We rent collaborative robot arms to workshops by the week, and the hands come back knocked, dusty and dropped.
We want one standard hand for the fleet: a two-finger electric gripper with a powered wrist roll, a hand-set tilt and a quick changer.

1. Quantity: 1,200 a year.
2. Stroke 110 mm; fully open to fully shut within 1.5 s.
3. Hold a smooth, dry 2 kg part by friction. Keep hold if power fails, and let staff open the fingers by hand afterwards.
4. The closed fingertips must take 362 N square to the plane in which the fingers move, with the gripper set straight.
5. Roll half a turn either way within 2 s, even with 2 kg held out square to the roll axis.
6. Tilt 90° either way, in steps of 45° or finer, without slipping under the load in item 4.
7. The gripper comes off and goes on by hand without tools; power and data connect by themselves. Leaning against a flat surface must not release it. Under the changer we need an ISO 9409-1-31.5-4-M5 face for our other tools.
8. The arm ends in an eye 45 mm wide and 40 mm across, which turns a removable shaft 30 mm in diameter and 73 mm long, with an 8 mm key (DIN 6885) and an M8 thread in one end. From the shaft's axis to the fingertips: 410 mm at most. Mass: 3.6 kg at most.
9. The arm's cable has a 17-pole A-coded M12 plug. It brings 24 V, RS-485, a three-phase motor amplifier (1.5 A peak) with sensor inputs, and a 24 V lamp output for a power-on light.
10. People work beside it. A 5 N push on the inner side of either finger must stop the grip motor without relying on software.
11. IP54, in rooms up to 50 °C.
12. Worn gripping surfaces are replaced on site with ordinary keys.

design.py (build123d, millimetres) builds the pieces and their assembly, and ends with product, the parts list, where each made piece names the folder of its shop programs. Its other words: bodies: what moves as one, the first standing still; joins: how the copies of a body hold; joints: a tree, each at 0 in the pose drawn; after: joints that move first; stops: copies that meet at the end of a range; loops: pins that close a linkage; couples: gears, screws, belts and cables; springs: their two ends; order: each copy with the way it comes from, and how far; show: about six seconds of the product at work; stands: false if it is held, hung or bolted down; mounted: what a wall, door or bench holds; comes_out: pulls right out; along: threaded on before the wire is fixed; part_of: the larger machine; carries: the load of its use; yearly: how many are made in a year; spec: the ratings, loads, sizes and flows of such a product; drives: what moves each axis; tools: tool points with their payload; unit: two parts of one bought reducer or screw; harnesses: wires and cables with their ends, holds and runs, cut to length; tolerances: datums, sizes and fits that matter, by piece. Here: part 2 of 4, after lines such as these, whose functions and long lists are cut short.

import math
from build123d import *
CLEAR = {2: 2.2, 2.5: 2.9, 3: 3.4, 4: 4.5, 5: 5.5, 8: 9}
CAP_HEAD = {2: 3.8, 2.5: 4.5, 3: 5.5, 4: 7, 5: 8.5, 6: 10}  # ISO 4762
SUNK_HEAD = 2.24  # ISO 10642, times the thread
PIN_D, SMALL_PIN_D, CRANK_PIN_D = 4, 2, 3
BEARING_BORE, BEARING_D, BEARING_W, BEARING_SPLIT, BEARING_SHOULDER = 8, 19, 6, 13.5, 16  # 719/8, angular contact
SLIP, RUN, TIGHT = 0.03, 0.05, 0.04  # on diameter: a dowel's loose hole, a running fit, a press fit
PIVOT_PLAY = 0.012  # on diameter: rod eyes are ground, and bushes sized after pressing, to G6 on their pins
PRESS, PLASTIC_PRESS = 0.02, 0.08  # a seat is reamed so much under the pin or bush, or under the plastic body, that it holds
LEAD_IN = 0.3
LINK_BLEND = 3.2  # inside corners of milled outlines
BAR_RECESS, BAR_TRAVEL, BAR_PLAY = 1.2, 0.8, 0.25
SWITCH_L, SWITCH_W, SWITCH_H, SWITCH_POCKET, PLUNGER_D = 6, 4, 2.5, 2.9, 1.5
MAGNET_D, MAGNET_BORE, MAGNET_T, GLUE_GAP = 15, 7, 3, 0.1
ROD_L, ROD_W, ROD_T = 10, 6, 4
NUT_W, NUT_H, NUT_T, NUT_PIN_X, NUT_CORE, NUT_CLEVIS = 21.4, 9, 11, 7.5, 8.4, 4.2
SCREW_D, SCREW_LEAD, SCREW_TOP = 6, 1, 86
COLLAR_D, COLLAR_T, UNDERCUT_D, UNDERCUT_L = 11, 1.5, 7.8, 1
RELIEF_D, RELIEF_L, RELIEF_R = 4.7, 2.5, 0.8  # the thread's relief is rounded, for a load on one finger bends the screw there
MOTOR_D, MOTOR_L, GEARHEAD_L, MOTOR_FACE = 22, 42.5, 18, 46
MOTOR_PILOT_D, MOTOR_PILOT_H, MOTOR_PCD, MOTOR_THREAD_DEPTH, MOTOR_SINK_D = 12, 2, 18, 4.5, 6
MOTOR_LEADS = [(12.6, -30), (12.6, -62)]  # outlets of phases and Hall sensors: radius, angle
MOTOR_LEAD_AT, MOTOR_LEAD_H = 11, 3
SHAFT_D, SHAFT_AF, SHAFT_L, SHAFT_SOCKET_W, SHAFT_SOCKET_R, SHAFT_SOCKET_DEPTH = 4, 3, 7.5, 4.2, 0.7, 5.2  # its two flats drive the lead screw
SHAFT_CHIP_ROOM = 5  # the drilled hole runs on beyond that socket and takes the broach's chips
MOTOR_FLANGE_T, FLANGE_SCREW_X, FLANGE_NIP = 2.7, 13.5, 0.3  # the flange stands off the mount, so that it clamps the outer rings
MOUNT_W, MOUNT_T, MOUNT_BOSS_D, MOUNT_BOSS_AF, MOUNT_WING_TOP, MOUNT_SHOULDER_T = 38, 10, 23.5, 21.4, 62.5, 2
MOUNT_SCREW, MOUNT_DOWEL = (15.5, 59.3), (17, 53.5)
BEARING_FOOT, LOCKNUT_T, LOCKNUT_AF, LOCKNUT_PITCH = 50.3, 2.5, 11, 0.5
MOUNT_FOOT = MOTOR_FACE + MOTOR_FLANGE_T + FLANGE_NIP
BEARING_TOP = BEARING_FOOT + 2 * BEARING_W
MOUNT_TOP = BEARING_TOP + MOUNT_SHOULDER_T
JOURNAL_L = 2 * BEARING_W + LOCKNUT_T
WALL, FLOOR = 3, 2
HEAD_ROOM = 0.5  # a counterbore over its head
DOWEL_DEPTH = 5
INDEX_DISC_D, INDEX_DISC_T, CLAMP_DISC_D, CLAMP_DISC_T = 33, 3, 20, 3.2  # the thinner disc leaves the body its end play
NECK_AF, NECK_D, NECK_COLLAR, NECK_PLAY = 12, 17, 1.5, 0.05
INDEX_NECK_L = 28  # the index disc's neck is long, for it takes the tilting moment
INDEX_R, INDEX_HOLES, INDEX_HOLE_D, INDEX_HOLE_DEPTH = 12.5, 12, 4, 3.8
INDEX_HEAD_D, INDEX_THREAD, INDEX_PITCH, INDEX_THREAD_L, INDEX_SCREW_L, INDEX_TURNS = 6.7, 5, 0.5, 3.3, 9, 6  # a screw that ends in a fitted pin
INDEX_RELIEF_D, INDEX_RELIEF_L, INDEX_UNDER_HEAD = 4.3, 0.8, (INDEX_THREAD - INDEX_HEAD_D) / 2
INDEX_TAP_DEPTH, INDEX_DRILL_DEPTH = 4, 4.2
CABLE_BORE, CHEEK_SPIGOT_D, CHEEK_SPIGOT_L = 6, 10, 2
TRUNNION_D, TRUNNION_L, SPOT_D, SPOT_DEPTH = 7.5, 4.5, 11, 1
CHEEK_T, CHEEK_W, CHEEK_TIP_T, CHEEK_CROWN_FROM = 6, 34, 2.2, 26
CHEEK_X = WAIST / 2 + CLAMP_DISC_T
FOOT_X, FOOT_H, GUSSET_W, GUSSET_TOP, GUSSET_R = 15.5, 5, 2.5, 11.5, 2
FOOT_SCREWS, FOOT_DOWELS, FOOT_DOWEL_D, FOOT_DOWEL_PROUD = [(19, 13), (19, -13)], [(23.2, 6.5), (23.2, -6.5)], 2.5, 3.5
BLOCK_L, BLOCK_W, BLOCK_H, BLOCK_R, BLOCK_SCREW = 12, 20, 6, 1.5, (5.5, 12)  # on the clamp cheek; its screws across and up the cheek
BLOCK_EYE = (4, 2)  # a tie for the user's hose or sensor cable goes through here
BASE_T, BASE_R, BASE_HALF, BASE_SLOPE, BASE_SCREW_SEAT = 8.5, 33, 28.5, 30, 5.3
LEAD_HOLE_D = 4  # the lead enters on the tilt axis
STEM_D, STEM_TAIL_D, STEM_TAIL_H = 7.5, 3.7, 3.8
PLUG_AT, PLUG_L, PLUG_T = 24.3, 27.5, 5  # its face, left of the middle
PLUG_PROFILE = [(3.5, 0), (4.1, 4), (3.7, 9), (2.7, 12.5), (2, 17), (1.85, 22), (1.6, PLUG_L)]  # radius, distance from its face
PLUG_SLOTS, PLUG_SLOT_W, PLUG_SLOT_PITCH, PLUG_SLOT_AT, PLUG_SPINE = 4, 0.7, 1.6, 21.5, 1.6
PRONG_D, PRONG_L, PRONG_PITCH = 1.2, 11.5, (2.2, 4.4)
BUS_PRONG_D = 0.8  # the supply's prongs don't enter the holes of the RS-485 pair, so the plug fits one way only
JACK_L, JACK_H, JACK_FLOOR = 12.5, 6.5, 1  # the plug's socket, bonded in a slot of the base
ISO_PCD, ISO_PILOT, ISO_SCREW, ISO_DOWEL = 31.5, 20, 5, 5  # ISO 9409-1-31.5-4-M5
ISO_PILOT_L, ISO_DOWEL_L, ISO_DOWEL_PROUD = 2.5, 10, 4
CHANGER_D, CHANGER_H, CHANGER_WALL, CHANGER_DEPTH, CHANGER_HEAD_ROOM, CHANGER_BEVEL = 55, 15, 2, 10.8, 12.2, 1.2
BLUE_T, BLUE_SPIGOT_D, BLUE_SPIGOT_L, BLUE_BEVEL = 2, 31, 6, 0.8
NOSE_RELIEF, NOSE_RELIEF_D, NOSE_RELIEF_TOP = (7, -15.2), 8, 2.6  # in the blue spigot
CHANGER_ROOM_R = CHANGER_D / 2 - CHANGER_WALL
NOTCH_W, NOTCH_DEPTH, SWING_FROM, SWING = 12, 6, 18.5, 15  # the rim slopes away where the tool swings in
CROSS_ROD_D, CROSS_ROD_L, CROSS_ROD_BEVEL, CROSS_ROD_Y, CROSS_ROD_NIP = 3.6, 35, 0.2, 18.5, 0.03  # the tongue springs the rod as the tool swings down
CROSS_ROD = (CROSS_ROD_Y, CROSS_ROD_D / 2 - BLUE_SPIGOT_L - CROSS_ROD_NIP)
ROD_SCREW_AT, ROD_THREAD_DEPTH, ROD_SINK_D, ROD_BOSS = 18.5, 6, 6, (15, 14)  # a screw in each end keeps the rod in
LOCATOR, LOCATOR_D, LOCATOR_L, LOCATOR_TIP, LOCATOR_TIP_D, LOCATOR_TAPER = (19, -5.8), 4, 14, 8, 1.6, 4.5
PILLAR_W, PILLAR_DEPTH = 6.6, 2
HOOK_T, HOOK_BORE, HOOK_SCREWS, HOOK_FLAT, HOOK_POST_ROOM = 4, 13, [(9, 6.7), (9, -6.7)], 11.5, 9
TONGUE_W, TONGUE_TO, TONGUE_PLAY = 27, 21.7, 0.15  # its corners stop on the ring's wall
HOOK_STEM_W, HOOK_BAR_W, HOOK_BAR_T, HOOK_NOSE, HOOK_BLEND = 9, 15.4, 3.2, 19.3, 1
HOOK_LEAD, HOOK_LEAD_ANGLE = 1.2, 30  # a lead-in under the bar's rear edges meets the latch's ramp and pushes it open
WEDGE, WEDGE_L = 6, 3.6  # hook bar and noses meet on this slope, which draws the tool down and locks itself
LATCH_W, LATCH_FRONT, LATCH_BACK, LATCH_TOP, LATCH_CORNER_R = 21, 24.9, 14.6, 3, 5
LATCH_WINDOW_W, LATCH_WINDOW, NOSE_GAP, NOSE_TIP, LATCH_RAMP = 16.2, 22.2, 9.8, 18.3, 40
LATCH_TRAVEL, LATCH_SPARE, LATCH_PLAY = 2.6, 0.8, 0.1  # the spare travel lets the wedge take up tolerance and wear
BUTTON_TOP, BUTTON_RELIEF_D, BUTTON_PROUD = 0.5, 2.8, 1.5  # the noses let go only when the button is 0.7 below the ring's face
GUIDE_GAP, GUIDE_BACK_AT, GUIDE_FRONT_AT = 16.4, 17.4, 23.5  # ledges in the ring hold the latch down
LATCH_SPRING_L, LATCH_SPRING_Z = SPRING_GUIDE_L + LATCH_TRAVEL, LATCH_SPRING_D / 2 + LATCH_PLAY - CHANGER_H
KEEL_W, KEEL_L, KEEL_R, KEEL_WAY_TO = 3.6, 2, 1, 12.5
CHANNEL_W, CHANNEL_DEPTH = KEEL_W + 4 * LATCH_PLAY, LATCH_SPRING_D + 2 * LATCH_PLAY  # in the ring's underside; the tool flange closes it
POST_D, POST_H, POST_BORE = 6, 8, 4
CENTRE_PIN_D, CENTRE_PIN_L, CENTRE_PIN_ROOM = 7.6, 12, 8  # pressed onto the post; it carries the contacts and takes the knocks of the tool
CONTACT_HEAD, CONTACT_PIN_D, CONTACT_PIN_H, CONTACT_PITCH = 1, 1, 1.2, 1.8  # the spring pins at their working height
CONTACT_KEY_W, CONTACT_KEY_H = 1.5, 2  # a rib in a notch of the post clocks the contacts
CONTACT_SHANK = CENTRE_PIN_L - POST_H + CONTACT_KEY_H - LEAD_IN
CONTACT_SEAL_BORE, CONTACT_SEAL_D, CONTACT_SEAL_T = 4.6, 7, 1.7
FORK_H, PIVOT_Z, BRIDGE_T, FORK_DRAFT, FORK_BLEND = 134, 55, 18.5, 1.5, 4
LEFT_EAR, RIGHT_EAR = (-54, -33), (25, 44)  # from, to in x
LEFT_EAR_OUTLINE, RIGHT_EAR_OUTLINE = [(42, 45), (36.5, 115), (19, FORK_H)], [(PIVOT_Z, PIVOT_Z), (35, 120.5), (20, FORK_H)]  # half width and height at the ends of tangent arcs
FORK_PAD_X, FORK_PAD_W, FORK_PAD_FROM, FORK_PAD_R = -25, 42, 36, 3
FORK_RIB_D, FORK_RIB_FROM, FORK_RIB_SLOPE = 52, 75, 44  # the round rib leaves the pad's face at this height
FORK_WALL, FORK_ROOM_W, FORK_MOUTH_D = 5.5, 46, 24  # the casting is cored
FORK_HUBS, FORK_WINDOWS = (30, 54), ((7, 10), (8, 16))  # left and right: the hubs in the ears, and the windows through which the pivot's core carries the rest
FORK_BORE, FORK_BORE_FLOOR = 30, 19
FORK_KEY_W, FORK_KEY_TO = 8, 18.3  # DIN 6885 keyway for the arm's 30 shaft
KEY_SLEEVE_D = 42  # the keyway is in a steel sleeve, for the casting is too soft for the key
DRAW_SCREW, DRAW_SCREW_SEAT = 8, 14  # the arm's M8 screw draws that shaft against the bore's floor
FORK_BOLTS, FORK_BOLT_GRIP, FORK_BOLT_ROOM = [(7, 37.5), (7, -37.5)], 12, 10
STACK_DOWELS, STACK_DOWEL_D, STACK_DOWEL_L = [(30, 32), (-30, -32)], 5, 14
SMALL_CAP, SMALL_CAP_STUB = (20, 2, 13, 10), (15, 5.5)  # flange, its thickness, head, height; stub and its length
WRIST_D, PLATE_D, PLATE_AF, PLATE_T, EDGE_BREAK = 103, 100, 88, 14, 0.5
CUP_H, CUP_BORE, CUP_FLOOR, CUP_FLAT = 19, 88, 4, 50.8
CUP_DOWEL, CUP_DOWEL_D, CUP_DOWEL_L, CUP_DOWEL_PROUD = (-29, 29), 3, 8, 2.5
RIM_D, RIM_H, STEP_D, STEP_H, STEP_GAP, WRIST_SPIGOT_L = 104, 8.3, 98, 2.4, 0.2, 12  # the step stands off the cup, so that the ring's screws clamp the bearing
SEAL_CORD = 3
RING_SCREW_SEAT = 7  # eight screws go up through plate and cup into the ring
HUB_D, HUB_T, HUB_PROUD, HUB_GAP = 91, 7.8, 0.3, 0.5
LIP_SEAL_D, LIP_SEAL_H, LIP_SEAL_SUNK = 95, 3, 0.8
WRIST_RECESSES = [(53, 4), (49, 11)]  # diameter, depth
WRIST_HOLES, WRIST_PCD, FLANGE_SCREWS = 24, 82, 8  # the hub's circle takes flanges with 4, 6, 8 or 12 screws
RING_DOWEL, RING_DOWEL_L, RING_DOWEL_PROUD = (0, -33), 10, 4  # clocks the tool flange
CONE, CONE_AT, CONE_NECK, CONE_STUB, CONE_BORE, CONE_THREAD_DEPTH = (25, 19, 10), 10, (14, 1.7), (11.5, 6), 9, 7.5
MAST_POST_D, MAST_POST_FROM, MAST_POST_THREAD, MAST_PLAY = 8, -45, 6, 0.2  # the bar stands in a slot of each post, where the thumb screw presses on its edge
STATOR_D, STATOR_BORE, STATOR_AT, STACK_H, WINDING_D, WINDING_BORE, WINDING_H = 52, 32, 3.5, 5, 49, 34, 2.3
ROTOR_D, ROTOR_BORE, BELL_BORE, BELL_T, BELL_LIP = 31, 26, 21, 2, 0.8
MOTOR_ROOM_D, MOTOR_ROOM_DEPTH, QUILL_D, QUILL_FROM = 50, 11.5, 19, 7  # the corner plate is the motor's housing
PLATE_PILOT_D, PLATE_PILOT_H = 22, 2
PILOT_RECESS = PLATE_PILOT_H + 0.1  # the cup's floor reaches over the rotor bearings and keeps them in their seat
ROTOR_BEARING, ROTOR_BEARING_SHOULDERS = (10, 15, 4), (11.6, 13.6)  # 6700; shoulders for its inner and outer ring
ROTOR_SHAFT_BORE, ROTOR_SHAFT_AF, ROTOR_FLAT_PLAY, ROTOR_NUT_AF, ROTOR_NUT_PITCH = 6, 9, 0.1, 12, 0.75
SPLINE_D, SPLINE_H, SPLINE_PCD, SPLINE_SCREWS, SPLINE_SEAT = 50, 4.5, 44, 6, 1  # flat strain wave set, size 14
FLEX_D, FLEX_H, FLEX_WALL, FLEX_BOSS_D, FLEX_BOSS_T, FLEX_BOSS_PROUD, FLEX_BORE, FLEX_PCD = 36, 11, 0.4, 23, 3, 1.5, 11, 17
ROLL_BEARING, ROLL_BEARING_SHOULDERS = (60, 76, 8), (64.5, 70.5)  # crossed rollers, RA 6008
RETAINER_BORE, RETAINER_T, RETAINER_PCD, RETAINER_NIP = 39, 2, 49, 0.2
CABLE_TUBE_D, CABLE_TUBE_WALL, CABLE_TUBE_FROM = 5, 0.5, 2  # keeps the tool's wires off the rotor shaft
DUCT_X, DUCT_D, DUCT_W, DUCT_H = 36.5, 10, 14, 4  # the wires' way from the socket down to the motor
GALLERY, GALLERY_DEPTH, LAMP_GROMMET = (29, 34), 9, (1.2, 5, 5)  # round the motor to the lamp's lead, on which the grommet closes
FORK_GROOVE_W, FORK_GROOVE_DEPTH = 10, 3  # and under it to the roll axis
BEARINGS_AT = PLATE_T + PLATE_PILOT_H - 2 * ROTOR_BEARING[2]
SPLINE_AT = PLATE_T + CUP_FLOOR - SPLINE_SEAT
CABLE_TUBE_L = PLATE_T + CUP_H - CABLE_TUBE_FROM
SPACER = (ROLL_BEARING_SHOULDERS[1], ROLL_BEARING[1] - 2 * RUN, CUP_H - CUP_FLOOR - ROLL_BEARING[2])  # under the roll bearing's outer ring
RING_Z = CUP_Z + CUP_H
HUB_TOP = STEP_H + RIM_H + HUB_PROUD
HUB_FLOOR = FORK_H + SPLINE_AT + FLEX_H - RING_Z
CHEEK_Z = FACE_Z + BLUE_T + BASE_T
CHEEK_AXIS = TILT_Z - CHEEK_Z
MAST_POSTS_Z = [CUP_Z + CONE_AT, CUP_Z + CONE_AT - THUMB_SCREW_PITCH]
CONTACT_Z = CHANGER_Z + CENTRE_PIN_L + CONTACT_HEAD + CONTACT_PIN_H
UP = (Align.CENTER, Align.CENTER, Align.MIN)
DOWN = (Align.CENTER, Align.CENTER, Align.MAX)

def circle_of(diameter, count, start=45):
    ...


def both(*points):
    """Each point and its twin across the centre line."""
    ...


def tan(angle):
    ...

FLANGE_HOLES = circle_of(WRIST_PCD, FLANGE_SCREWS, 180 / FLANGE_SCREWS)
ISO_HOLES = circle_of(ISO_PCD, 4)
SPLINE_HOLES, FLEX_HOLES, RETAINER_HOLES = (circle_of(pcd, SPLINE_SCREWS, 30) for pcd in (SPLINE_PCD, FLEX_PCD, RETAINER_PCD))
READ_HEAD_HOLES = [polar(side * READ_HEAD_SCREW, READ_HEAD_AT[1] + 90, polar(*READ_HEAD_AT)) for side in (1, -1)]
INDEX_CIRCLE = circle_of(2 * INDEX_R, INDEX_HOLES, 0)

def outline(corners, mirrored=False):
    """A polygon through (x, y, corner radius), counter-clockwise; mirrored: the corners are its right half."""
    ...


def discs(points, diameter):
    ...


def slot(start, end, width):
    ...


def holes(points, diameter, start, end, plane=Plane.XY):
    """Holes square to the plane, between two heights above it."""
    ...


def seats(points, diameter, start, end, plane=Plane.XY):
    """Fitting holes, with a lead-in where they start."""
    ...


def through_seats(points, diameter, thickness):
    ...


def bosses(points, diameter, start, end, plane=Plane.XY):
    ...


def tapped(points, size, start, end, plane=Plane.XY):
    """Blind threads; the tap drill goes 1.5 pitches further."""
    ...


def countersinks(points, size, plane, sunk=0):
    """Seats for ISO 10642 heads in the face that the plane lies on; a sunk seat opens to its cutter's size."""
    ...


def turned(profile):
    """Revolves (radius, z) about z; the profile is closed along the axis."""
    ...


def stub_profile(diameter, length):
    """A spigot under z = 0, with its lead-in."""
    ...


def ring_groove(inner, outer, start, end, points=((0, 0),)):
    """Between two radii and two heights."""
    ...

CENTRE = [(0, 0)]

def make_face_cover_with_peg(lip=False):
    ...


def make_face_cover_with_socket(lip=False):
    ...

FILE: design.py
def make_rear_cover_with_peg():
    return make_face_cover_with_peg(lip=True)


def make_rear_cover_with_socket():
    return make_face_cover_with_socket(lip=True)


def make_switch():
    with BuildPart() as switch:
        with BuildSketch():
            RectangleRounded(SWITCH_W, SWITCH_L, 1)
        extrude(amount=SWITCH_H)
        holes(CENTRE, PLUNGER_D + RUN, SWITCH_H, SWITCH_H / 2 - BAR_TRAVEL - RUN)
    return switch.part


def make_switch_plunger():
    with BuildPart() as plunger:
        bosses(CENTRE, PLUNGER_D, SWITCH_H / 2, SWITCH_POCKET + BAR_TRAVEL)
    return plunger.part


# ================================================================ drive: z is the lead screw's axis
def mount_outline():
    with BuildSketch() as sketch:
        RectangleRounded(MOUNT_W, MOUNT_T, 1)
        Circle(MOUNT_BOSS_D / 2)
        fillet(sketch.vertices().filter_by(lambda v: abs(v.X) < MOUNT_BOSS_D / 2), LINK_BLEND)
        Rectangle(MOUNT_W, MOUNT_BOSS_AF, mode=Mode.INTERSECT)
    return sketch.sketch


def make_drive_mount():
    """The origin is the middle of its foot. The grip pulls the bearings up against its shoulder."""
    with BuildPart() as mount:
        extrude(mount_outline(), MOUNT_TOP - MOUNT_FOOT)
        with Locations((0, 0, MOUNT_WING_TOP - MOUNT_FOOT)), GridLocations(MOUNT_BOSS_D + MOUNT_W, 0, 2, 1):
            Box(MOUNT_W, MOUNT_W, MOUNT_W, align=UP, mode=Mode.SUBTRACT)
        seats(CENTRE, BEARING_D, 0, BEARING_TOP - MOUNT_FOOT)
        holes(CENTRE, BEARING_SHOULDER, 0, MOUNT_TOP)
        tapped(both((FLANGE_SCREW_X, 0)), 2.5, 0, 6.3)
        holes(both((MOUNT_SCREW[0], MOUNT_SCREW[1] - MOUNT_FOOT)), CLEAR[3], -MOUNT_T, MOUNT_T, Plane.XZ)
        seats(both((MOUNT_DOWEL[0], MOUNT_DOWEL[1] - MOUNT_FOOT)), SMALL_PIN_D + SLIP, -MOUNT_T / 2, DOWEL_DEPTH - MOUNT_T / 2, Plane.XZ)
    return mount.part


def make_motor_flange():
    """Its spigot centres the motor in the bearings' bore."""
    screws, top = circle_of(MOTOR_PCD, 4), BEARING_FOOT - MOTOR_FACE
    with BuildPart() as flange:
        extrude(mount_outline(), MOTOR_FLANGE_T)
        bosses(CENTRE, BEARING_D - SLIP, 0, top)
        holes(CENTRE, BEARING_SHOULDER, MOTOR_FLANGE_T, top)
        seats(CENTRE, MOTOR_PILOT_D, 0, top)
        holes(screws, CLEAR[2], 0, top)
        with Locations(*[(*at, MOTOR_FLANGE_T - LEAD_IN - SUNK_HEAD) for at in screws]):  # countersunk through the spigot
            Cone(0, MOTOR_SINK_D / 2, MOTOR_SINK_D / 2, align=UP, mode=Mode.SUBTRACT)
        holes(screws, MOTOR_SINK_D, MOTOR_FLANGE_T - LEAD_IN - SUNK_HEAD + MOTOR_SINK_D / 2, top)
        holes(both((FLANGE_SCREW_X, 0)), CLEAR[2.5], 0, top)
    return flange.part


def lead_screw_profile():
    """From the motor's end up; z = 0 is the collar's seat under the bearings."""
    top, journal, thread = SCREW_TOP - BEARING_FOOT, BEARING_BORE / 2, SCREW_D / 2
    return stub_profile(COLLAR_D, COLLAR_T) + [(journal, 0), (journal, JOURNAL_L - LEAD_IN), (journal - LEAD_IN, JOURNAL_L), (thread, JOURNAL_L), (thread, top - 0.7), (thread - 0.7, top)]


def make_lead_screw():
    with BuildPart() as screw:
        turned(lead_screw_profile())
        with BuildSketch(Plane.XZ):  # thread relief
            with Locations((RELIEF_D / 2, JOURNAL_L)):
                RectangleRounded(SCREW_D, RELIEF_L, RELIEF_R, align=Align.MIN)
        revolve(axis=Axis.Z, mode=Mode.SUBTRACT)
        ring_groove(UNDERCUT_D / 2, COLLAR_D / 2, 0, UNDERCUT_L)  # run-out of the ground journal
        with BuildSketch(Plane.XY.offset(-COLLAR_T)):  # socket for the motor's shaft
            RectangleRounded(SHAFT_AF + RUN, SHAFT_SOCKET_W, SHAFT_SOCKET_R)
        extrude(amount=SHAFT_SOCKET_DEPTH, mode=Mode.SUBTRACT)
        holes(CENTRE, SHAFT_AF, 0, SHAFT_SOCKET_DEPTH - COLLAR_T + SHAFT_CHIP_ROOM)
        broached_socket(SCREW_TOP - BEARING_FOOT)  # a key here opens the fingers without power
    return screw.part


def make_drive_nut():
    """y is the thread's axis."""
    with BuildPart() as nut:
        with BuildSketch():
            RectangleRounded(NUT_W, NUT_H, 3)
        extrude(amount=NUT_T / 2, both=True)
        with Locations(*both(((NUT_CORE + NUT_W) / 2, 0))):
            Box(NUT_W, NUT_H, NUT_CLEVIS, mode=Mode.SUBTRACT)
        through_seats(both((NUT_PIN_X, 0)), CRANK_PIN_D - PRESS, NUT_T)
        holes(CENTRE, SCREW_D, -NUT_H, NUT_H, Plane.ZX)
    return nut.part


def make_rod():
    eyes = [(0, 0), (0, ROD_L)]
    with BuildPart() as rod:
        extrude(slot(*eyes, ROD_W), ROD_T / 2, both=True)
        through_seats(eyes, CRANK_PIN_D + PIVOT_PLAY, ROD_T)
    return rod.part


def make_gearmotor():
    with BuildPart() as motor:
        Cylinder(MOTOR_D / 2, GEARHEAD_L, align=DOWN)
        Cylinder(MOTOR_D / 2 - 0.2, MOTOR_L, align=DOWN)
        Cylinder((MOTOR_PILOT_D - SLIP) / 2, MOTOR_PILOT_H, align=UP)
        for radius, angle in MOTOR_LEADS:
            with Locations(Rot(0, 0, angle) * Pos(radius - 0.6, 0, -MOTOR_L + MOTOR_LEAD_AT)):
                Box(3, 4.4, MOTOR_LEAD_H, align=DOWN)
        holes(circle_of(MOTOR_PCD, 4), 2, 0, -MOTOR_THREAD_DEPTH)
        holes(CENTRE, SHAFT_D + RUN, MOTOR_PILOT_H, -GEARHEAD_L / 2)
    return motor.part


def make_gearmotor_shaft():
    with BuildPart() as shaft:
        bosses(CENTRE, SHAFT_D, -GEARHEAD_L / 2, SHAFT_L)
        chamfer(shaft.edges().sort_by(Axis.Z)[-1], LEAD_IN)
        with Locations((0, 0, MOTOR_PILOT_H)), GridLocations(SHAFT_AF + SHAFT_D, 0, 2, 1):
            Box(SHAFT_D, SHAFT_D, SHAFT_L, align=UP, mode=Mode.SUBTRACT)
    return shaft.part


# ================================================================ bracket
def make_index_disc():
    """A disc on z = 0, and under it the long neck that the shells close on, with a collar behind their wall."""
    neck = WALL + NECK_PLAY
    with BuildPart() as disc:
        Cylinder(NECK_D / 2, neck + NECK_COLLAR, align=DOWN)
        split(bisect_by=Plane.XZ.offset(NECK_AF / 2), keep=Keep.BOTTOM)
        split(bisect_by=Plane.XY.offset(-neck), keep=Keep.BOTTOM)
        Box(INDEX_NECK_L, NECK_AF, neck, align=DOWN)
        Cylinder(INDEX_DISC_D / 2, INDEX_DISC_T, align=UP)
        holes(CENTRE, CABLE_BORE, -NECK_D, NECK_D)
        holes(CENTRE, CHEEK_SPIGOT_D, INDEX_DISC_T, INDEX_DISC_T - CHEEK_SPIGOT_L)
        holes(INDEX_CIRCLE, INDEX_HOLE_D, INDEX_DISC_T, INDEX_DISC_T - INDEX_HOLE_DEPTH)
    return disc.part


def index_screw_profile():
    """From the tip up; z = 0 is the top of its countersunk head."""
    thread, shoulder = INDEX_THREAD / 2, LEAD_IN - INDEX_THREAD_L
    pin = [(r, z + shoulder - 0.5) for r, z in stub_profile(INDEX_HOLE_D - SLIP, INDEX_SCREW_L + shoulder - 0.5)]
    return pin + [(thread, shoulder), (thread, INDEX_UNDER_HEAD), (INDEX_HEAD_D / 2, 0)]


def make_index_screw():
    with BuildPart() as screw:
        turned(index_screw_profile())
        ring_groove(INDEX_RELIEF_D / 2, INDEX_THREAD, INDEX_UNDER_HEAD - INDEX_RELIEF_L, INDEX_UNDER_HEAD)  # thread relief
        broached_socket(0)
    return screw.part


def make_clamp_disc():
    """A disc on z = 0, and under it the square neck and collar that the shells close on."""
    neck = WALL + NECK_PLAY
    with BuildPart() as disc:
        Cylinder(CLAMP_DISC_D / 2, CLAMP_DISC_T, align=UP)
        Cylinder(NECK_D / 2, neck + NECK_COLLAR, align=DOWN)
        with GridLocations(0, NECK_AF + NECK_D, 1, 2):
            Box(NECK_D, NECK_D, neck + NECK_COLLAR, align=DOWN, mode=Mode.SUBTRACT)
        with GridLocations(NECK_AF + NECK_D, 0, 2, 1):
            Box(NECK_D, NECK_D, neck, align=DOWN, mode=Mode.SUBTRACT)
        Cylinder((TRUNNION_D - RUN) / 2, CLAMP_DISC_T + TRUNNION_L, align=UP)
        chamfer(disc.edges().group_by(Axis.Z)[-1], LEAD_IN)
        holes(CENTRE, 5, -NECK_D, NECK_D)
    return disc.part


def cheek_blank():
    """The cheek on +x; the origin is the middle of the base's top."""
    outside, top = CHEEK_X + CHEEK_T, CHEEK_AXIS + CHEEK_W / 2
    with BuildPart() as cheek:
        with BuildSketch(Plane.XZ) as side:
            with BuildLine():
                Polyline((CHEEK_X + CHEEK_TIP_T, top), (CHEEK_X, top), (CHEEK_X, GUSSET_TOP), (CHEEK_X - GUSSET_W, FOOT_H), (FOOT_X, FOOT_H), (FOOT_X, 0), (outside, 0), (outside, CHEEK_CROWN_FROM))
                TangentArc((outside, CHEEK_CROWN_FROM), (CHEEK_X + CHEEK_TIP_T, top), tangent=(0, 1))
            make_face()
            fillet(side.vertices().sort_by_distance((CHEEK_X - GUSSET_W, FOOT_H))[0], GUSSET_R)
        extrude(amount=CHEEK_W, both=True)
        extrude(Plane.YZ * slot((0, -CHEEK_W), (0, CHEEK_AXIS), CHEEK_W), 2 * outside, mode=Mode.INTERSECT)
        Cone(BASE_HALF, BASE_HALF + top * tan(BASE_SLOPE), top, rotation=(0, 0, 180), align=UP, mode=Mode.INTERSECT)
        holes(FOOT_SCREWS, 4, 0, FOOT_H)
        seats(FOOT_DOWELS, FOOT_DOWEL_D + SLIP, 0, FOOT_DOWEL_PROUD + 0.6)
    return cheek.part


def make_index_cheek():
    axis, screws, outside = [(0, CHEEK_AXIS)], both((INDEX_R, CHEEK_AXIS)), Plane.YZ.offset(CHEEK_X + CHEEK_T)
    with BuildPart() as cheek:
        add(cheek_blank())
        bosses(axis, CHEEK_SPIGOT_D - RUN, CHEEK_X, CHEEK_X - CHEEK_SPIGOT_L, Plane.YZ)
        chamfer(cheek.faces().sort_by_distance((0, 0, CHEEK_AXIS))[0].edges(), LEAD_IN)
        seats(axis, LEAD_HOLE_D, 0, -CHEEK_T - CHEEK_SPIGOT_L, outside)
        holes(screws, INDEX_HOLE_D, 0, -CHEEK_T, outside)
        holes(screws, INDEX_THREAD, 0, -INDEX_TAP_DEPTH, outside)
        holes(screws, INDEX_THREAD - INDEX_PITCH, 0, -INDEX_DRILL_DEPTH, outside)
        with Locations(outside), Locations(*screws):
            Cone(0, INDEX_HEAD_D / 2, INDEX_HEAD_D / 2, align=DOWN, mode=Mode.SUBTRACT)
    return cheek.part


def make_clamp_cheek():
    axis, outside = [(0, CHEEK_AXIS)], CHEEK_X + CHEEK_T
    with BuildPart() as cheek:
        add(cheek_blank())
        seats(axis, TRUNNION_D, CHEEK_X, outside, Plane.YZ)
        holes(axis, SPOT_D, outside - SPOT_DEPTH, outside, Plane.YZ)
        tapped(both(BLOCK_SCREW), 2, outside, outside - 4.6, Plane.YZ)
    return cheek.part


def make_cable_block():
    """It lies on the clamp cheek with z = 0."""
    screws = both((BLOCK_SCREW[0], 0))
    with BuildPart() as block:
        extrude(Plane.XZ * outline([(BLOCK_W / 2, 0, 0), (BLOCK_W / 2, BLOCK_L, BLOCK_R)], mirrored=True), BLOCK_H / 2, both=True)
        Box(BLOCK_EYE[0], BLOCK_H, BLOCK_EYE[1], align=UP, mode=Mode.SUBTRACT)
        holes(screws, CLEAR[2], 0, BLOCK_L)
        countersinks(screws, 2, Plane.XY.offset(BLOCK_L))
    return block.part


def make_bracket_base():
    inset = BASE_T * tan(BASE_SLOPE)
    with BuildPart() as base:
        Cone(BASE_R - inset, BASE_R, BASE_T, align=UP)
        extrude(Plane.XZ * outline([(BASE_HALF - inset, 0, 0), (BASE_HALF, BASE_T, 0)], mirrored=True), 2 * BASE_R, both=True, mode=Mode.INTERSECT)
        extrude(Plane.XY.offset(JACK_FLOOR) * slot((0, 0), (-BASE_R, 0), PLUG_T + 2 * GLUE_GAP), BASE_T, mode=Mode.SUBTRACT)
        seats(CENTRE, STEM_D + GLUE_GAP, BASE_T, 0)
        holes(both(*FOOT_SCREWS), CLEAR[4], 0, BASE_T)
        holes(both(*FOOT_SCREWS), CAP_HEAD[4] + HEAD_ROOM, 0, BASE_SCREW_SEAT)
        seats(both(*FOOT_DOWELS), FOOT_DOWEL_D - PRESS, BASE_T, BASE_T - DOWEL_DEPTH)
        tapped(both(*HOOK_SCREWS), 3, 0, 6.8)
        seats(both(LOCATOR), LOCATOR_D - PRESS, 0, LOCATOR_L - LOCATOR_TIP - BLUE_T + 0.5)
    return base.part


def prongs():
    """The supply's pair and the bus's pair, each with its diameter."""
    return [(both((PRONG_PITCH[0] / 2, side * PRONG_PITCH[1] / 2)), diameter) for side, diameter in ((1, PRONG_D), (-1, BUS_PRONG_D))]

def make_tool_plug():
    """Moulded onto the gripper's lead; its face is z = 0, with the prongs under it."""
    with BuildPart() as plug:
        with BuildSketch(Plane.XZ):
            with BuildLine():
                Spline(*PLUG_PROFILE)
                Polyline(PLUG_PROFILE[-1], (0, PLUG_L), (0, 0), PLUG_PROFILE[0])
            make_face()
        revolve(axis=Axis.Z)
        Box(PLUG_T, PLUG_L, PLUG_L, align=UP, mode=Mode.INTERSECT)
        with BuildSketch(Plane.YZ):  # strain relief
            with Locations((0, PLUG_SLOT_AT)), GridLocations(PLUG_SPINE + PLUG_T, PLUG_SLOT_PITCH, 2, PLUG_SLOTS):
                Rectangle(PLUG_T, PLUG_SLOT_W)
        extrude(amount=PLUG_T, both=True, mode=Mode.SUBTRACT)
        for pair, diameter in prongs():
            bosses(pair, diameter, 0, -PRONG_L)
    return plug.part


def make_tool_socket():
    """Its face is z = 0."""
    with BuildPart() as socket:
        Box(PLUG_T, JACK_H, JACK_L, align=DOWN)
        for pair, diameter in prongs():
            holes(pair, diameter - PRESS, 0, -PRONG_L - 0.5)
    return socket.part


def make_contact_stem():
    """Its contact lands lie in z = 0."""
    shoulder = CHEEK_Z - CONTACT_Z
    with BuildPart() as stem:
        turned([(STEM_D / 2 - LEAD_IN, 0), (STEM_D / 2, LEAD_IN), (STEM_D / 2, shoulder - 1.5), (STEM_TAIL_D / 2, shoulder), (STEM_TAIL_D / 2, shoulder + STEM_TAIL_H)])
        fillet(stem.edges().sort_by(Axis.Z)[-1], 0.6)
    return stem.part


# ================================================================ quick changer: z = 0 is the mounting face
def blue_disc_profile():
    return stub_profile(BLUE_SPIGOT_D, BLUE_SPIGOT_L) + [(CHANGER_D / 2, 0), (CHANGER_D / 2, BLUE_T - BLUE_BEVEL), (CHANGER_D / 2 - BLUE_BEVEL, BLUE_T)]


def make_blue_disc():
    with BuildPart() as disc:
        turned(blue_disc_profile())
        holes(CENTRE, HOOK_BORE, -BLUE_SPIGOT_L, BLUE_T)
        holes(both(*HOOK_SCREWS), CLEAR[3], -BLUE_SPIGOT_L, BLUE_T)
        holes(both(LOCATOR), LOCATOR_D + SLIP, 0, BLUE_T)
        holes(both(NOSE_RELIEF), NOSE_RELIEF_D, -BLUE_SPIGOT_L, -NOSE_RELIEF_TOP)
    return disc.part


def wedge_at(y):
    """The height of the slope on which hook bar and latch meet."""
    return y, -BLUE_SPIGOT_L - (y + HOOK_NOSE) * tan(WEDGE)


def hook_outline():
    with BuildSketch() as sketch:
        Rectangle(TONGUE_W, TONGUE_TO, align=(Align.CENTER, Align.MIN))
        Circle(CHANGER_ROOM_R - TONGUE_PLAY, mode=Mode.INTERSECT)
        Circle(BLUE_SPIGOT_D / 2)
        split(bisect_by=Plane.XZ.offset(HOOK_FLAT), keep=Keep.BOTTOM)
        back = HOOK_BAR_T - HOOK_NOSE
        add(outline([(HOOK_BAR_W / 2, -HOOK_NOSE, HOOK_BLEND), (HOOK_BAR_W / 2, back, HOOK_BLEND / 2), (HOOK_STEM_W / 2, back, HOOK_BLEND), (HOOK_STEM_W / 2, -HOOK_FLAT, HOOK_BLEND),
                     (HOOK_STEM_W / 2 + 2 * HOOK_BLEND, -HOOK_FLAT, 0), (HOOK_STEM_W / 2, 0, 0)], mirrored=True))
        Circle(HOOK_BORE / 2, mode=Mode.SUBTRACT)
        add(slot((0, 0), (0, HOOK_POST_ROOM / 2), HOOK_POST_ROOM), mode=Mode.SUBTRACT)
    return sketch.sketch


def hook_lead_ins():
    """The middle lines of the two V-grooves that bevel the bar, from outside into the blends beside its stem."""
    y = HOOK_BAR_T - HOOK_NOSE + HOOK_BLEND
    return list(zip(both((HOOK_BAR_W, y)), both((HOOK_STEM_W / 2 + HOOK_BLEND, y))))


def make_hook_plate():
    """Its top bears under the cross rod at the back and under the latch in front."""
    screws, under = both(*HOOK_SCREWS), -BLUE_SPIGOT_L - HOOK_T
    with BuildPart() as plate:
        extrude(Plane.XY.offset(under) * hook_outline(), HOOK_T, dir=(0, 0, 1))
        with Locations(Pos(0, *wedge_at(WEDGE_L - HOOK_NOSE)) * Rot(-WEDGE, 0, 0)):
            Box(CHANGER_D, 2 * WEDGE_L, HOOK_T, align=(Align.CENTER, Align.MAX, Align.MIN), mode=Mode.SUBTRACT)
        for ends in hook_lead_ins():
            extrude(Plane.XY.offset(under) * slot(*ends, 2 * (HOOK_BLEND + HOOK_LEAD)), (HOOK_BLEND / 2 + HOOK_LEAD) / tan(HOOK_LEAD_ANGLE), taper=HOOK_LEAD_ANGLE, mode=Mode.SUBTRACT)
        holes(screws, CLEAR[3], 0, under)
        countersinks([at[::-1] for at in screws], 3, Plane.YX.offset(-under))
    return plate.part


def changer_ring_profile():
    pilot = [(r, z - CHANGER_H) for r, z in stub_profile(ISO_PILOT - SLIP, ISO_PILOT_L)]
    return pilot + [(CHANGER_D / 2 - CHANGER_BEVEL, -CHANGER_H), (CHANGER_D / 2, CHANGER_BEVEL - CHANGER_H), (CHANGER_D / 2, 0)]


def latch_outline(width, front, corner):
    """Reaches from this far in front back to the middle."""
    return outline([(width / 2, -front, corner), (width / 2, 0, 0)], mirrored=True)


def channel_outline(start, end):
    """Between two distances in front of the middle."""
    return outline([(CHANNEL_W / 2, -start, KEEL_R), (CHANNEL_W / 2, -end, KEEL_R)], mirrored=True)


def make_changer_ring():
    at_wall = lambda v: math.isclose(math.hypot(v.X, v.Y), CHANGER_ROOM_R, abs_tol=0.01) and abs(v.Y) > 1
    with BuildPart() as ring:
        turned(changer_ring_profile())
        for depth, pillars in ((PILLAR_DEPTH, []), (CHANGER_DEPTH, both(LOCATOR))):
            with BuildSketch() as room:
                Circle(CHANGER_ROOM_R)
                split(bisect_by=Plane.XZ.offset(GUIDE_BACK_AT), keep=Keep.BOTTOM)  # the latch's guide
                with Locations(*both((ROD_BOSS[0] + CHANGER_D / 2, ROD_BOSS[1] + CHANGER_D / 2))):  # bosses for the cross rod
                    Rectangle(CHANGER_D, CHANGER_D, mode=Mode.SUBTRACT)
                for x, y in pillars:  # for the locating pins
                    add(slot((x, y), (2 * x, y), PILLAR_W), mode=Mode.SUBTRACT)
                fillet(room.vertices().filter_by(at_wall), 2.1)
                add(latch_outline(GUIDE_GAP, GUIDE_FRONT_AT, 2.1))
                add(discs(ISO_HOLES, CHANGER_HEAD_ROOM))
            extrude(amount=-depth, mode=Mode.SUBTRACT)
        extrude(Plane.XY.offset(-LATCH_TOP) * latch_outline(LATCH_W + LATCH_PLAY, LATCH_FRONT + LATCH_SPARE, LATCH_CORNER_R), LATCH_TOP - CHANGER_DEPTH, mode=Mode.SUBTRACT)
        Box(NOTCH_W, CHANGER_D, NOTCH_DEPTH, align=(Align.CENTER, Align.MAX, Align.MAX), mode=Mode.SUBTRACT)
        with Locations(Pos(0, SWING_FROM) * Rot(-SWING, 0, 0)):
            Box(CHANGER_D, CHANGER_D, CHANGER_H, align=(Align.CENTER, Align.MIN, Align.MIN), mode=Mode.SUBTRACT)
        extrude(Plane.XY.offset(-CHANGER_DEPTH) * channel_outline(LATCH_WINDOW + KEEL_L + LATCH_SPARE + LATCH_PLAY, KEEL_WAY_TO), -CHANGER_H, mode=Mode.SUBTRACT)
        extrude(Plane.XY.offset(CHANNEL_DEPTH - CHANGER_H) * channel_outline(LATCH_WINDOW, LATCH_WINDOW - LATCH_SPRING_L), -CHANGER_H, mode=Mode.SUBTRACT)
        holes([CROSS_ROD], CROSS_ROD_D, -CHANGER_D, CHANGER_D, Plane.YZ)
        for side in (1, -1):  # seats of the rod's screws
            with Locations(Plane((side * (ROD_SCREW_AT - SUNK_HEAD + ROD_SINK_D / 2), *CROSS_ROD), z_dir=(side, 0, 0))):
                Cone(0, ROD_SINK_D / 2, ROD_SINK_D / 2, align=DOWN, mode=Mode.SUBTRACT)
                Cylinder(ROD_SINK_D / 2, ROD_SINK_D, align=UP, mode=Mode.SUBTRACT)
        holes(ISO_HOLES, CLEAR[ISO_SCREW], 0, -CHANGER_H)
        countersinks(ISO_HOLES, ISO_SCREW, Plane.XY.offset(-CHANGER_DEPTH))
        seats(CENTRE, CENTRE_PIN_ROOM, -CHANGER_H - ISO_PILOT_L, 0)
        seats([(ISO_PCD / 2, 0)], ISO_DOWEL + SLIP, -CHANGER_H, -CHANGER_DEPTH)
        seats(both(LOCATOR), LOCATOR_D + SLIP, -PILLAR_DEPTH, -LOCATOR_TIP - 0.5)
    return ring.part


def make_cross_rod():
    with BuildPart() as rod:
        Cylinder((CROSS_ROD_D - PRESS) / 2, CROSS_ROD_L)
        chamfer(rod.edges().filter_by(GeomType.CIRCLE), CROSS_ROD_BEVEL)
        for end in (Plane.XY.offset(CROSS_ROD_L / 2), Plane.YX.offset(CROSS_ROD_L / 2)):
            tapped(CENTRE, 2, 0, -ROD_THREAD_DEPTH, end)
            seats(CENTRE, 2, 0, -1, end)
    return rod.part


def make_latch_button():
    """Pushed toward +y, its two noses leave the hook plate's bar."""
    bottom, tip = LATCH_PLAY - CHANGER_DEPTH, wedge_at(-NOSE_TIP)
    with BuildPart() as latch:
        extrude(Plane.XY.offset(bottom) * latch_outline(LATCH_W, LATCH_FRONT, LATCH_CORNER_R), -bottom - LATCH_TOP)
        split(bisect_by=Plane.XZ.offset(LATCH_BACK))
        extrude(latch_outline(LATCH_WINDOW_W, LATCH_WINDOW, 1.5), bottom, mode=Mode.SUBTRACT)
        with BuildSketch(Plane.YZ):  # noses: the wedge below, and in front the ramp that the tool comes down on
            Polygon(tip, wedge_at(-LATCH_BACK), (-LATCH_BACK, -LATCH_TOP), (tip[0] - (tip[1] + LATCH_TOP) * tan(LATCH_RAMP), -LATCH_TOP), align=None)
        extrude(amount=LATCH_WINDOW_W / 2, both=True)
        extrude(latch_outline(NOSE_GAP, LATCH_WINDOW, 0), bottom, mode=Mode.SUBTRACT)
        button = [(NOTCH_W / 2 - LATCH_PLAY, -CHANGER_D / 2 - BUTTON_PROUD, 1.5), (NOTCH_W / 2 - LATCH_PLAY, -LATCH_WINDOW, 0)]
        extrude(Plane.XY.offset(-BUTTON_TOP) * outline(button, mirrored=True), BUTTON_TOP + 2 * LATCH_PLAY - NOTCH_DEPTH)
        holes(both((NOTCH_W / 2 + 1.2, 0.4 - LATCH_FRONT)), BUTTON_RELIEF_D, 0, bottom)  # corner reliefs
        holes([(x, y + LATCH_SPARE) for x, y in ISO_HOLES], SUNK_HEAD * ISO_SCREW + 2 * LATCH_PLAY, 0, bottom)  # the ring's screws go in past its arms
        keel = [(KEEL_W / 2, -LATCH_WINDOW - KEEL_L, KEEL_R), (KEEL_W / 2, -LATCH_WINDOW, 0)]
        extrude(Plane.XY.offset(bottom) * outline(keel, mirrored=True), CHANGER_DEPTH - CHANGER_H + LATCH_PLAY)
    return latch.part


def make_locating_pin():
    with BuildPart() as pin:
        turned([(LOCATOR_TIP_D / 2, 0), (LOCATOR_D / 2, LOCATOR_TAPER), (LOCATOR_D / 2, LOCATOR_L - LEAD_IN), (LOCATOR_D / 2 - LEAD_IN, LOCATOR_L)])
    return pin.part


def make_centre_pin():
    with BuildPart() as pin:
        Cylinder(CENTRE_PIN_D / 2, CENTRE_PIN_L, align=UP)
        holes(CENTRE, POST_D, 0, CENTRE_PIN_L)
    return pin.part


def make_contact_block():
    with BuildPart() as block:
        shank = stub_profile(POST_D + PLASTIC_PRESS, CENTRE_PIN_L - POST_H - LEAD_IN)
        turned([(POST_BORE / 2 - RUN, -CONTACT_SHANK), (POST_BORE / 2 - RUN, shank[0][1]), *shank, (CONTACT_SEAL_D / 2, 0), (CONTACT_SEAL_D / 2, CONTACT_HEAD)])
        Box(POST_D / 2 - 0.5, CONTACT_KEY_W - RUN, CONTACT_SHANK, align=(Align.MIN, Align.CENTER, Align.MAX))
        with GridLocations(CONTACT_PITCH, CONTACT_PITCH, 2, 2):
            Cylinder(CONTACT_PIN_D / 2, CONTACT_HEAD + CONTACT_PIN_H, align=UP)
    return block.part


# ================================================================ wrist
def plate_outline():
    with BuildSketch() as sketch:
        Circle(PLATE_D / 2)
        Rectangle(PLATE_AF, PLATE_AF, mode=Mode.INTERSECT)
    return sketch.sketch


def ear_outline(points, stock=0):
    """Seen along the pivot: a half circle below, and tangent arcs from it over the shoulders to the flat top."""
    (radius, centre), (flat, top) = points[0], points[-1]
    with BuildSketch() as sketch:
        with BuildLine():
            flank = TangentArc(points[0], points[1], tangent=(0, 1))
            TangentArc(points[1], points[2], tangent=flank % 1)
            if stock:
                Line(points[2], (flat - stock, top + stock))
            mirror(about=Plane.YZ)
            ThreePointArc(points[0], (0, centre - radius), (-radius, centre))
            Line(*both((flat - stock, top + stock)))
        make_face()
    return sketch.sketch


def across(sketch, start, end, mode=Mode.ADD):
    """Extrudes a side view between two places on x."""
    return extrude(Plane.YZ.offset(start) * sketch, end - start, dir=(1, 0, 0), mode=mode)


def fork_rib(wall=0):
    """The round rib from the pad up to the bridge; with wall, the room in it."""
    axis = Plane((FORK_PAD_X, 0, FORK_RIB_FROM + FORK_RIB_D / 2 / math.cos(math.radians(FORK_RIB_SLOPE))), x_dir=(-tan(FORK_RIB_SLOPE), 0, 1), z_dir=(1, 0, tan(FORK_RIB_SLOPE)))
    with BuildPart() as rib:
        extrude(axis * discs(CENTRE, FORK_RIB_D - 2 * wall), FORK_H, both=True)
        split(bisect_by=Plane.YZ.offset(sum(LEFT_EAR) / 2 + FORK_WALL / 2))
        split(bisect_by=Plane.XY.offset(FORK_H - BRIDGE_T / 2), keep=Keep.BOTTOM)
    return rib.part


def fork_casting(stock=0):
    """The fork's outside as cast, parted at y = 0, with stock on its top and its outer faces."""
    under, gap, middle = FORK_H - BRIDGE_T, RIGHT_EAR[0] - LEFT_EAR[1], (RIGHT_EAR[0] + LEFT_EAR[1]) / 2
    with BuildPart() as fork:
        across(ear_outline(LEFT_EAR_OUTLINE, stock), LEFT_EAR[0] - stock, middle)
        across(ear_outline(RIGHT_EAR_OUTLINE, stock), middle, RIGHT_EAR[1] + stock)
        extrude(Plane.XY.offset(under) * plate_outline(), BRIDGE_T + stock)
        for side in (1, -1):  # the gap between the ears, and the bridge's underside, open away from the parting
            for y in (0, 2 * PIVOT_Z):
                with BuildSketch(Plane.XZ.offset(side * y)), Locations((middle, 0)):
                    RectangleRounded(gap + 2 * y * tan(FORK_DRAFT), 2 * (under + y * tan(FORK_DRAFT)), FORK_BLEND + 1)
            loft(mode=Mode.SUBTRACT)
        add(fork_rib())
        fillet(fork.edges(Select.NEW), FORK_BLEND)
        with BuildPart(mode=Mode.PRIVATE) as pad:
            with BuildSketch(Plane.XZ), Locations((FORK_PAD_X, FORK_PAD_FROM)):
                Rectangle(FORK_PAD_X - sum(LEFT_EAR) / 2, under - FORK_PAD_FROM, align=(Align.MAX, Align.MIN))
            extrude(amount=FORK_PAD_W / 2, both=True, taper=FORK_DRAFT)
            fillet(pad.edges().filter_by(lambda edge: abs(edge.center().Y) > FORK_PAD_W / 2 - 0.1), FORK_PAD_R)
        add(pad.part)
        fillet(fork.edges(Select.NEW), FORK_BLEND / 2)
    return fork.part


def fork_room():
    """What the sand core leaves: both ears, the rib and the bridge, open to the top and to the pivot's bores."""
    pivot, ceiling = [(0, PIVOT_Z)], FORK_H - FORK_WALL
    with BuildPart() as room:
        for points, (start, end), hub, top in zip((LEFT_EAR_OUTLINE, RIGHT_EAR_OUTLINE), (LEFT_EAR, RIGHT_EAR), FORK_HUBS, (ceiling - BRIDGE_T, ceiling - 1)):
            with BuildSketch(mode=Mode.PRIVATE) as side:
                add(ear_outline(points))
                offset(amount=-FORK_WALL)
                split(bisect_by=Plane.XZ.offset(-top))
                fillet(side.vertices().group_by(Axis.Y)[-1], 2 * FORK_BLEND)
                add(discs(pivot, hub), mode=Mode.SUBTRACT)
            ear = across(side.sketch, start + FORK_WALL, end - FORK_WALL, Mode.PRIVATE)
            add(ear.fillet(FORK_PAD_R, ear.edges().filter_by(Plane.YZ)))
        add(fork_rib(FORK_WALL))
        with BuildPart() as bridge:
            with Locations((sum(LEFT_EAR) / 2 + FORK_WALL / 2, 0, ceiling)):
                Box((sum(RIGHT_EAR) - sum(LEFT_EAR)) / 2, FORK_ROOM_W, BRIDGE_T - 2 * FORK_WALL, align=(Align.MIN, Align.CENTER, Align.MAX))
            fillet(bridge.edges(), FORK_PAD_R)
        bosses(CENTRE, FORK_MOUTH_D, ceiling - 1, FORK_H)
        for (start, _), hub, window in zip((LEFT_EAR, RIGHT_EAR), FORK_HUBS, FORK_WINDOWS):
            with BuildSketch(Plane.XY.offset(PIVOT_Z)), Locations((start + FORK_WALL + window[0] / 2, 0)):
                RectangleRounded(*window, FORK_BLEND / 2)
            extrude(amount=hub / 2 + FORK_WALL, both=True)
    return room.part


def make_wrist_fork():
    left, right, pivot = LEFT_EAR[0], RIGHT_EAR[1], [(0, PIVOT_Z)]
    with BuildPart() as fork:
        add(fork_casting())
        add(fork_room(), mode=Mode.SUBTRACT)
        seats(pivot, FORK_BORE, right, left + FORK_BORE_FLOOR, Plane.YZ)
        seats(pivot, KEY_SLEEVE_D + GLUE_GAP, right, 0, Plane.YZ)
        seats(pivot, SMALL_CAP_STUB[0], left, left + DRAW_SCREW_SEAT, Plane.YZ)
        holes(pivot, CLEAR[DRAW_SCREW], left, 0, Plane.YZ)
        seats([(0, MAST_POSTS_Z[1])], MAST_POST_D, left, MAST_POST_FROM + 0.5, Plane.YZ)
        holes(both(*FORK_BOLTS), CLEAR[5], FORK_H, FORK_H - BRIDGE_T)
        holes(both(*FORK_BOLTS), FORK_BOLT_ROOM, FORK_H - FORK_BOLT_GRIP, FORK_H - BRIDGE_T)
        seats(STACK_DOWELS, STACK_DOWEL_D - PRESS, FORK_H, FORK_H - STACK_DOWEL_L / 2 - 1)
        extrude(Plane.XY.offset(FORK_H) * slot((0, 0), (DUCT_X, 0), FORK_GROOVE_W), -FORK_GROOVE_DEPTH, mode=Mode.SUBTRACT)
    return fork.part


def make_key_sleeve():
    """It lines the right ear and carries the arm's key; z runs outward."""
    width = RIGHT_EAR[1] - RIGHT_EAR[0]
    with BuildPart() as sleeve:
        Cylinder(KEY_SLEEVE_D / 2, width, align=UP)
        chamfer(sleeve.edges().filter_by(GeomType.CIRCLE), LEAD_IN)
        seats(CENTRE, FORK_BORE, width, 0)
        Box(FORK_KEY_TO, FORK_KEY_W, width, align=(Align.MIN, Align.CENTER, Align.MIN), mode=Mode.SUBTRACT)
    return sleeve.part


def make_corner_plate():
    """The roll motor goes in from below, round the quill that holds its bearings."""
    top = PLATE_T + PLATE_PILOT_H
    with BuildPart() as plate:
        extrude(plate_outline(), PLATE_T)
        bosses(CENTRE, PLATE_PILOT_D - SLIP, PLATE_T, top)
        chamfer(plate.edges().sort_by(Axis.Z)[-1], LEAD_IN)
        seats(CENTRE, STATOR_D + GLUE_GAP, 0, QUILL_FROM)
        ring_groove(QUILL_D / 2, (STATOR_D + GLUE_GAP) / 2, 0, STATOR_AT + STACK_H)
        ring_groove(QUILL_D / 2, MOTOR_ROOM_D / 2, 0, MOTOR_ROOM_DEPTH)
        seats(CENTRE, ROTOR_BEARING[1] - PRESS / 2, top, BEARINGS_AT)
        holes(CENTRE, ROTOR_BEARING_SHOULDERS[1], 0, top)
        ring_groove(*GALLERY, 0, GALLERY_DEPTH)
        extrude(slot((ROTOR_D - DUCT_W / 2, 0), (DUCT_X + (DUCT_D - DUCT_W) / 2 + LEAD_IN, 0), DUCT_W), MOTOR_ROOM_DEPTH, mode=Mode.SUBTRACT)
        holes([(DUCT_X, 0)], DUCT_D, 0, PLATE_T)
        holes([(0, GALLERY_DEPTH / 2)], LAMP_GROMMET[1], -PLATE_AF / 2, -sum(GALLERY) / 2, Plane.YZ)
        holes(FLANGE_HOLES, CLEAR[3], 0, PLATE_T)
        holes(FLANGE_HOLES, CAP_HEAD[3] + HEAD_ROOM, 0, RING_SCREW_SEAT)
        tapped(both(*FORK_BOLTS), 5, 0, 10)
        seats(STACK_DOWELS, STACK_DOWEL_D + RUN, 0, STACK_DOWEL_L / 2 + 1)
        seats([CUP_DOWEL], CUP_DOWEL_D - PRESS, PLATE_T, PLATE_T + CUP_DOWEL_PROUD - CUP_DOWEL_L - 0.5)
    return plate.part


def make_spacer_cup():
    with BuildPart() as cup:
        Cylinder(WRIST_D / 2, CUP_H, align=UP)
        chamfer(cup.edges().filter_by(GeomType.CIRCLE), LEAD_IN)
        seats(CENTRE, CUP_BORE, CUP_H, CUP_FLOOR)
        seats(CENTRE, SPLINE_D, CUP_FLOOR, CUP_FLOOR - SPLINE_SEAT)
        holes(CENTRE, PLATE_PILOT_D, 0, PILOT_RECESS)
        holes(CENTRE, ROTOR_BEARING_SHOULDERS[1], 0, CUP_FLOOR)
        split(bisect_by=Plane.YZ.offset(CUP_FLAT), keep=Keep.BOTTOM)  # seat of the socket cone
        seats([(0, CONE_AT)], CONE_STUB[0], CUP_FLAT, CUP_BORE / 2 - 1, Plane.YZ)
        holes([(0, CONE_AT)], MAST_POST_D, -WRIST_D / 2, 1 - CUP_BORE / 2, Plane.YZ)
        holes(FLANGE_HOLES + SPLINE_HOLES, CLEAR[3], 0, CUP_FLOOR)
        countersinks([at[::-1] for at in SPLINE_HOLES], 3, Plane.YX)
        holes([(DUCT_X, 0)], DUCT_D, 0, CUP_FLOOR)
        seats([CUP_DOWEL], CUP_DOWEL_D + RUN, 0, CUP_FLOOR)
        holes(READ_HEAD_HOLES, 2, 0, CUP_FLOOR)
    return cup.part


def wrist_ring_profile():
    rim, top = RIM_D / 2, STEP_H + RIM_H
    spigot = [(r, z + STEP_GAP) for r, z in stub_profile(CUP_BORE - RUN, WRIST_SPIGOT_L + STEP_GAP)]
    return spigot + [(STEP_D / 2, STEP_GAP), (STEP_D / 2, STEP_H), (rim - LEAD_IN, STEP_H), (rim, STEP_H + LEAD_IN), (rim, top - EDGE_BREAK), (rim - EDGE_BREAK, top)]


def make_wrist_ring():
    """The standing ring of the roll joint; z = 0 is the cup's top, and the shoulder for the bearing."""
    top, bottom = STEP_H + RIM_H, -WRIST_SPIGOT_L
    with BuildPart() as ring:
        turned(wrist_ring_profile())
        seats(CENTRE, LIP_SEAL_D, top, top - LIP_SEAL_SUNK - LIP_SEAL_H)
        holes(CENTRE, HUB_D + 2 * HUB_GAP, top, HUB_TOP - HUB_T - HUB_GAP)
        holes(CENTRE, ROLL_BEARING_SHOULDERS[1], top, bottom)
        seats(CENTRE, ROLL_BEARING[1], bottom, 0)
        tapped(FLANGE_HOLES, 3, bottom, bottom + 7.5)
        with Locations((0, 0, bottom)):  # way for the wires
            Box(CUP_BORE, DUCT_W, WRIST_SPIGOT_L - ROLL_BEARING[2], align=(Align.MIN, Align.CENTER, Align.MIN), mode=Mode.SUBTRACT)
    return ring.part


def wrist_hub_profile():
    shoulder, under, rim = ROLL_BEARING_SHOULDERS[0] / 2, HUB_TOP - HUB_T, HUB_D / 2
    return stub_profile(ROLL_BEARING[0], ROLL_BEARING[2] - RETAINER_NIP) + [(shoulder, 0), (shoulder, under), (rim - EDGE_BREAK, under), (rim, under + 3 * EDGE_BREAK), (rim, HUB_TOP - LEAD_IN), (rim - LEAD_IN, HUB_TOP)]


def make_wrist_hub():
    """The turning ring of the roll joint; z = 0 is its shoulder on the bearing. The flexspline is screwed under its floor."""
    bottom = RETAINER_NIP - ROLL_BEARING[2]
    with BuildPart() as hub:
        turned(wrist_hub_profile())
        for diameter, depth in WRIST_RECESSES:
            holes(CENTRE, diameter, HUB_TOP, HUB_TOP - depth)
        holes(circle_of(WRIST_PCD, WRIST_HOLES, 180 / FLANGE_SCREWS), 4, HUB_TOP, 0)
        seats([RING_DOWEL], PIN_D - PRESS, HUB_TOP, HUB_TOP + RING_DOWEL_PROUD - RING_DOWEL_L - 0.5)
        holes(CENTRE, RETAINER_BORE, bottom, HUB_FLOOR - SPLINE_SEAT)
        holes(CENTRE, FLEX_BOSS_D, bottom, HUB_FLOOR)
        holes(CENTRE, CABLE_TUBE_D + GLUE_GAP, bottom, HUB_TOP)
        holes(FLEX_HOLES, CLEAR[3], bottom, HUB_TOP)
        tapped(RETAINER_HOLES, 2.5, bottom, bottom + 5)
    return hub.part


def make_bearing_retainer():
    with BuildPart() as ring:
        add(make_ring(RETAINER_BORE, ROLL_BEARING_SHOULDERS[0], RETAINER_T))
        holes(RETAINER_HOLES, CLEAR[2.5], 0, RETAINER_T)
        countersinks(RETAINER_HOLES, 2.5, Plane.XY.offset(RETAINER_T))
    return ring.part


def make_bearing_spacer():
    """It stands on the cup's floor, under the roll bearing's outer ring."""
    with BuildPart() as ring:
        add(make_ring(*SPACER))
        Box(CUP_BORE, DUCT_W, DUCT_H, align=(Align.MIN, Align.CENTER, Align.MIN), mode=Mode.SUBTRACT)
    return ring.part


def make_seal_ring():
    with BuildPart() as ring:
        Torus((STEP_D + SEAL_CORD) / 2, SEAL_CORD / 2)
    return ring.part


def rotor_shaft_profile():
    """From the lip under the rotor up to the thread's end."""
    lip, seat, journal = ROTOR_BORE / 2 + BELL_LIP, (ROTOR_BORE - RUN) / 2, ROTOR_BEARING[0] / 2
    top = SPLINE_AT + SPLINE_H + LOCKNUT_T + LEAD_IN
    return [(lip, STATOR_AT - BELL_LIP), (lip, STATOR_AT), (seat, STATOR_AT), (seat, BEARINGS_AT), (journal, BEARINGS_AT), (journal, top - EDGE_BREAK), (journal - EDGE_BREAK, top)]


def make_rotor_shaft():
    """A hollow shaft; its bell carries the rotor round the quill, and two flats drive the wave generator."""
    with BuildPart() as shaft:
        turned(rotor_shaft_profile())
        ring_groove(ROTOR_BEARING_SHOULDERS[0] / 2, BELL_BORE / 2, STATOR_AT + BELL_T, BEARINGS_AT)
        holes(CENTRE, ROTOR_SHAFT_BORE, 0, RING_Z)
        with Locations((0, 0, SPLINE_AT)), GridLocations(ROTOR_SHAFT_AF + ROTOR_D, 0, 2, 1):
            Box(ROTOR_D, ROTOR_D, FLEX_H, align=UP, mode=Mode.SUBTRACT)
    return shaft.part


def make_cable_tube():
    return make_ring(CABLE_TUBE_D - 2 * CABLE_TUBE_WALL, CABLE_TUBE_D, CABLE_TUBE_L)


def make_roll_stator():
    with BuildPart() as stator:
        add(make_ring(STATOR_BORE, STATOR_D, STACK_H))
        with Locations((0, 0, -WINDING_H)):
            add(make_ring(WINDING_BORE, WINDING_D, STACK_H + 2 * WINDING_H))
    return stator.part


def make_circular_spline():
    with BuildPart() as spline:
        add(make_ring(FLEX_D + 0.2, SPLINE_D - PRESS, SPLINE_H))
        holes(SPLINE_HOLES, 3, 0, SPLINE_H)
    return spline.part


def make_flexspline():
    back = FLEX_H - FLEX_BOSS_PROUD
    with BuildPart() as spline:
        Cylinder(FLEX_D / 2, back, align=UP)
        holes(CENTRE, FLEX_D - 2 * FLEX_WALL, 0, back - FLEX_WALL)
        split(bisect_by=Plane.XY.offset(LEAD_IN))
        bosses(CENTRE, FLEX_BOSS_D - PRESS, FLEX_H - FLEX_BOSS_T, FLEX_H)
        holes(CENTRE, FLEX_BORE, 0, FLEX_H)
        holes(FLEX_HOLES, 3, 0, FLEX_H)
    return spline.part


def make_wave_generator():
    """Its hub stands on the upper bearing."""
    foot = PLATE_T + PLATE_PILOT_H - SPLINE_AT
    with BuildPart() as cam:
        bosses(CENTRE, FLEX_D - 2 * FLEX_WALL - 0.2, EDGE_BREAK, SPLINE_H)
        bosses(CENTRE, ROTOR_BEARING_SHOULDERS[0], foot, SPLINE_H)
        holes(CENTRE, ROTOR_BEARING[0] + PRESS, foot, EDGE_BREAK)
        with BuildSketch():
            Circle((ROTOR_BEARING[0] + PRESS) / 2)
            Rectangle(ROTOR_SHAFT_AF + ROTOR_FLAT_PLAY, FLEX_D, mode=Mode.INTERSECT)
        extrude(amount=SPLINE_H, mode=Mode.SUBTRACT)
    return cam.part
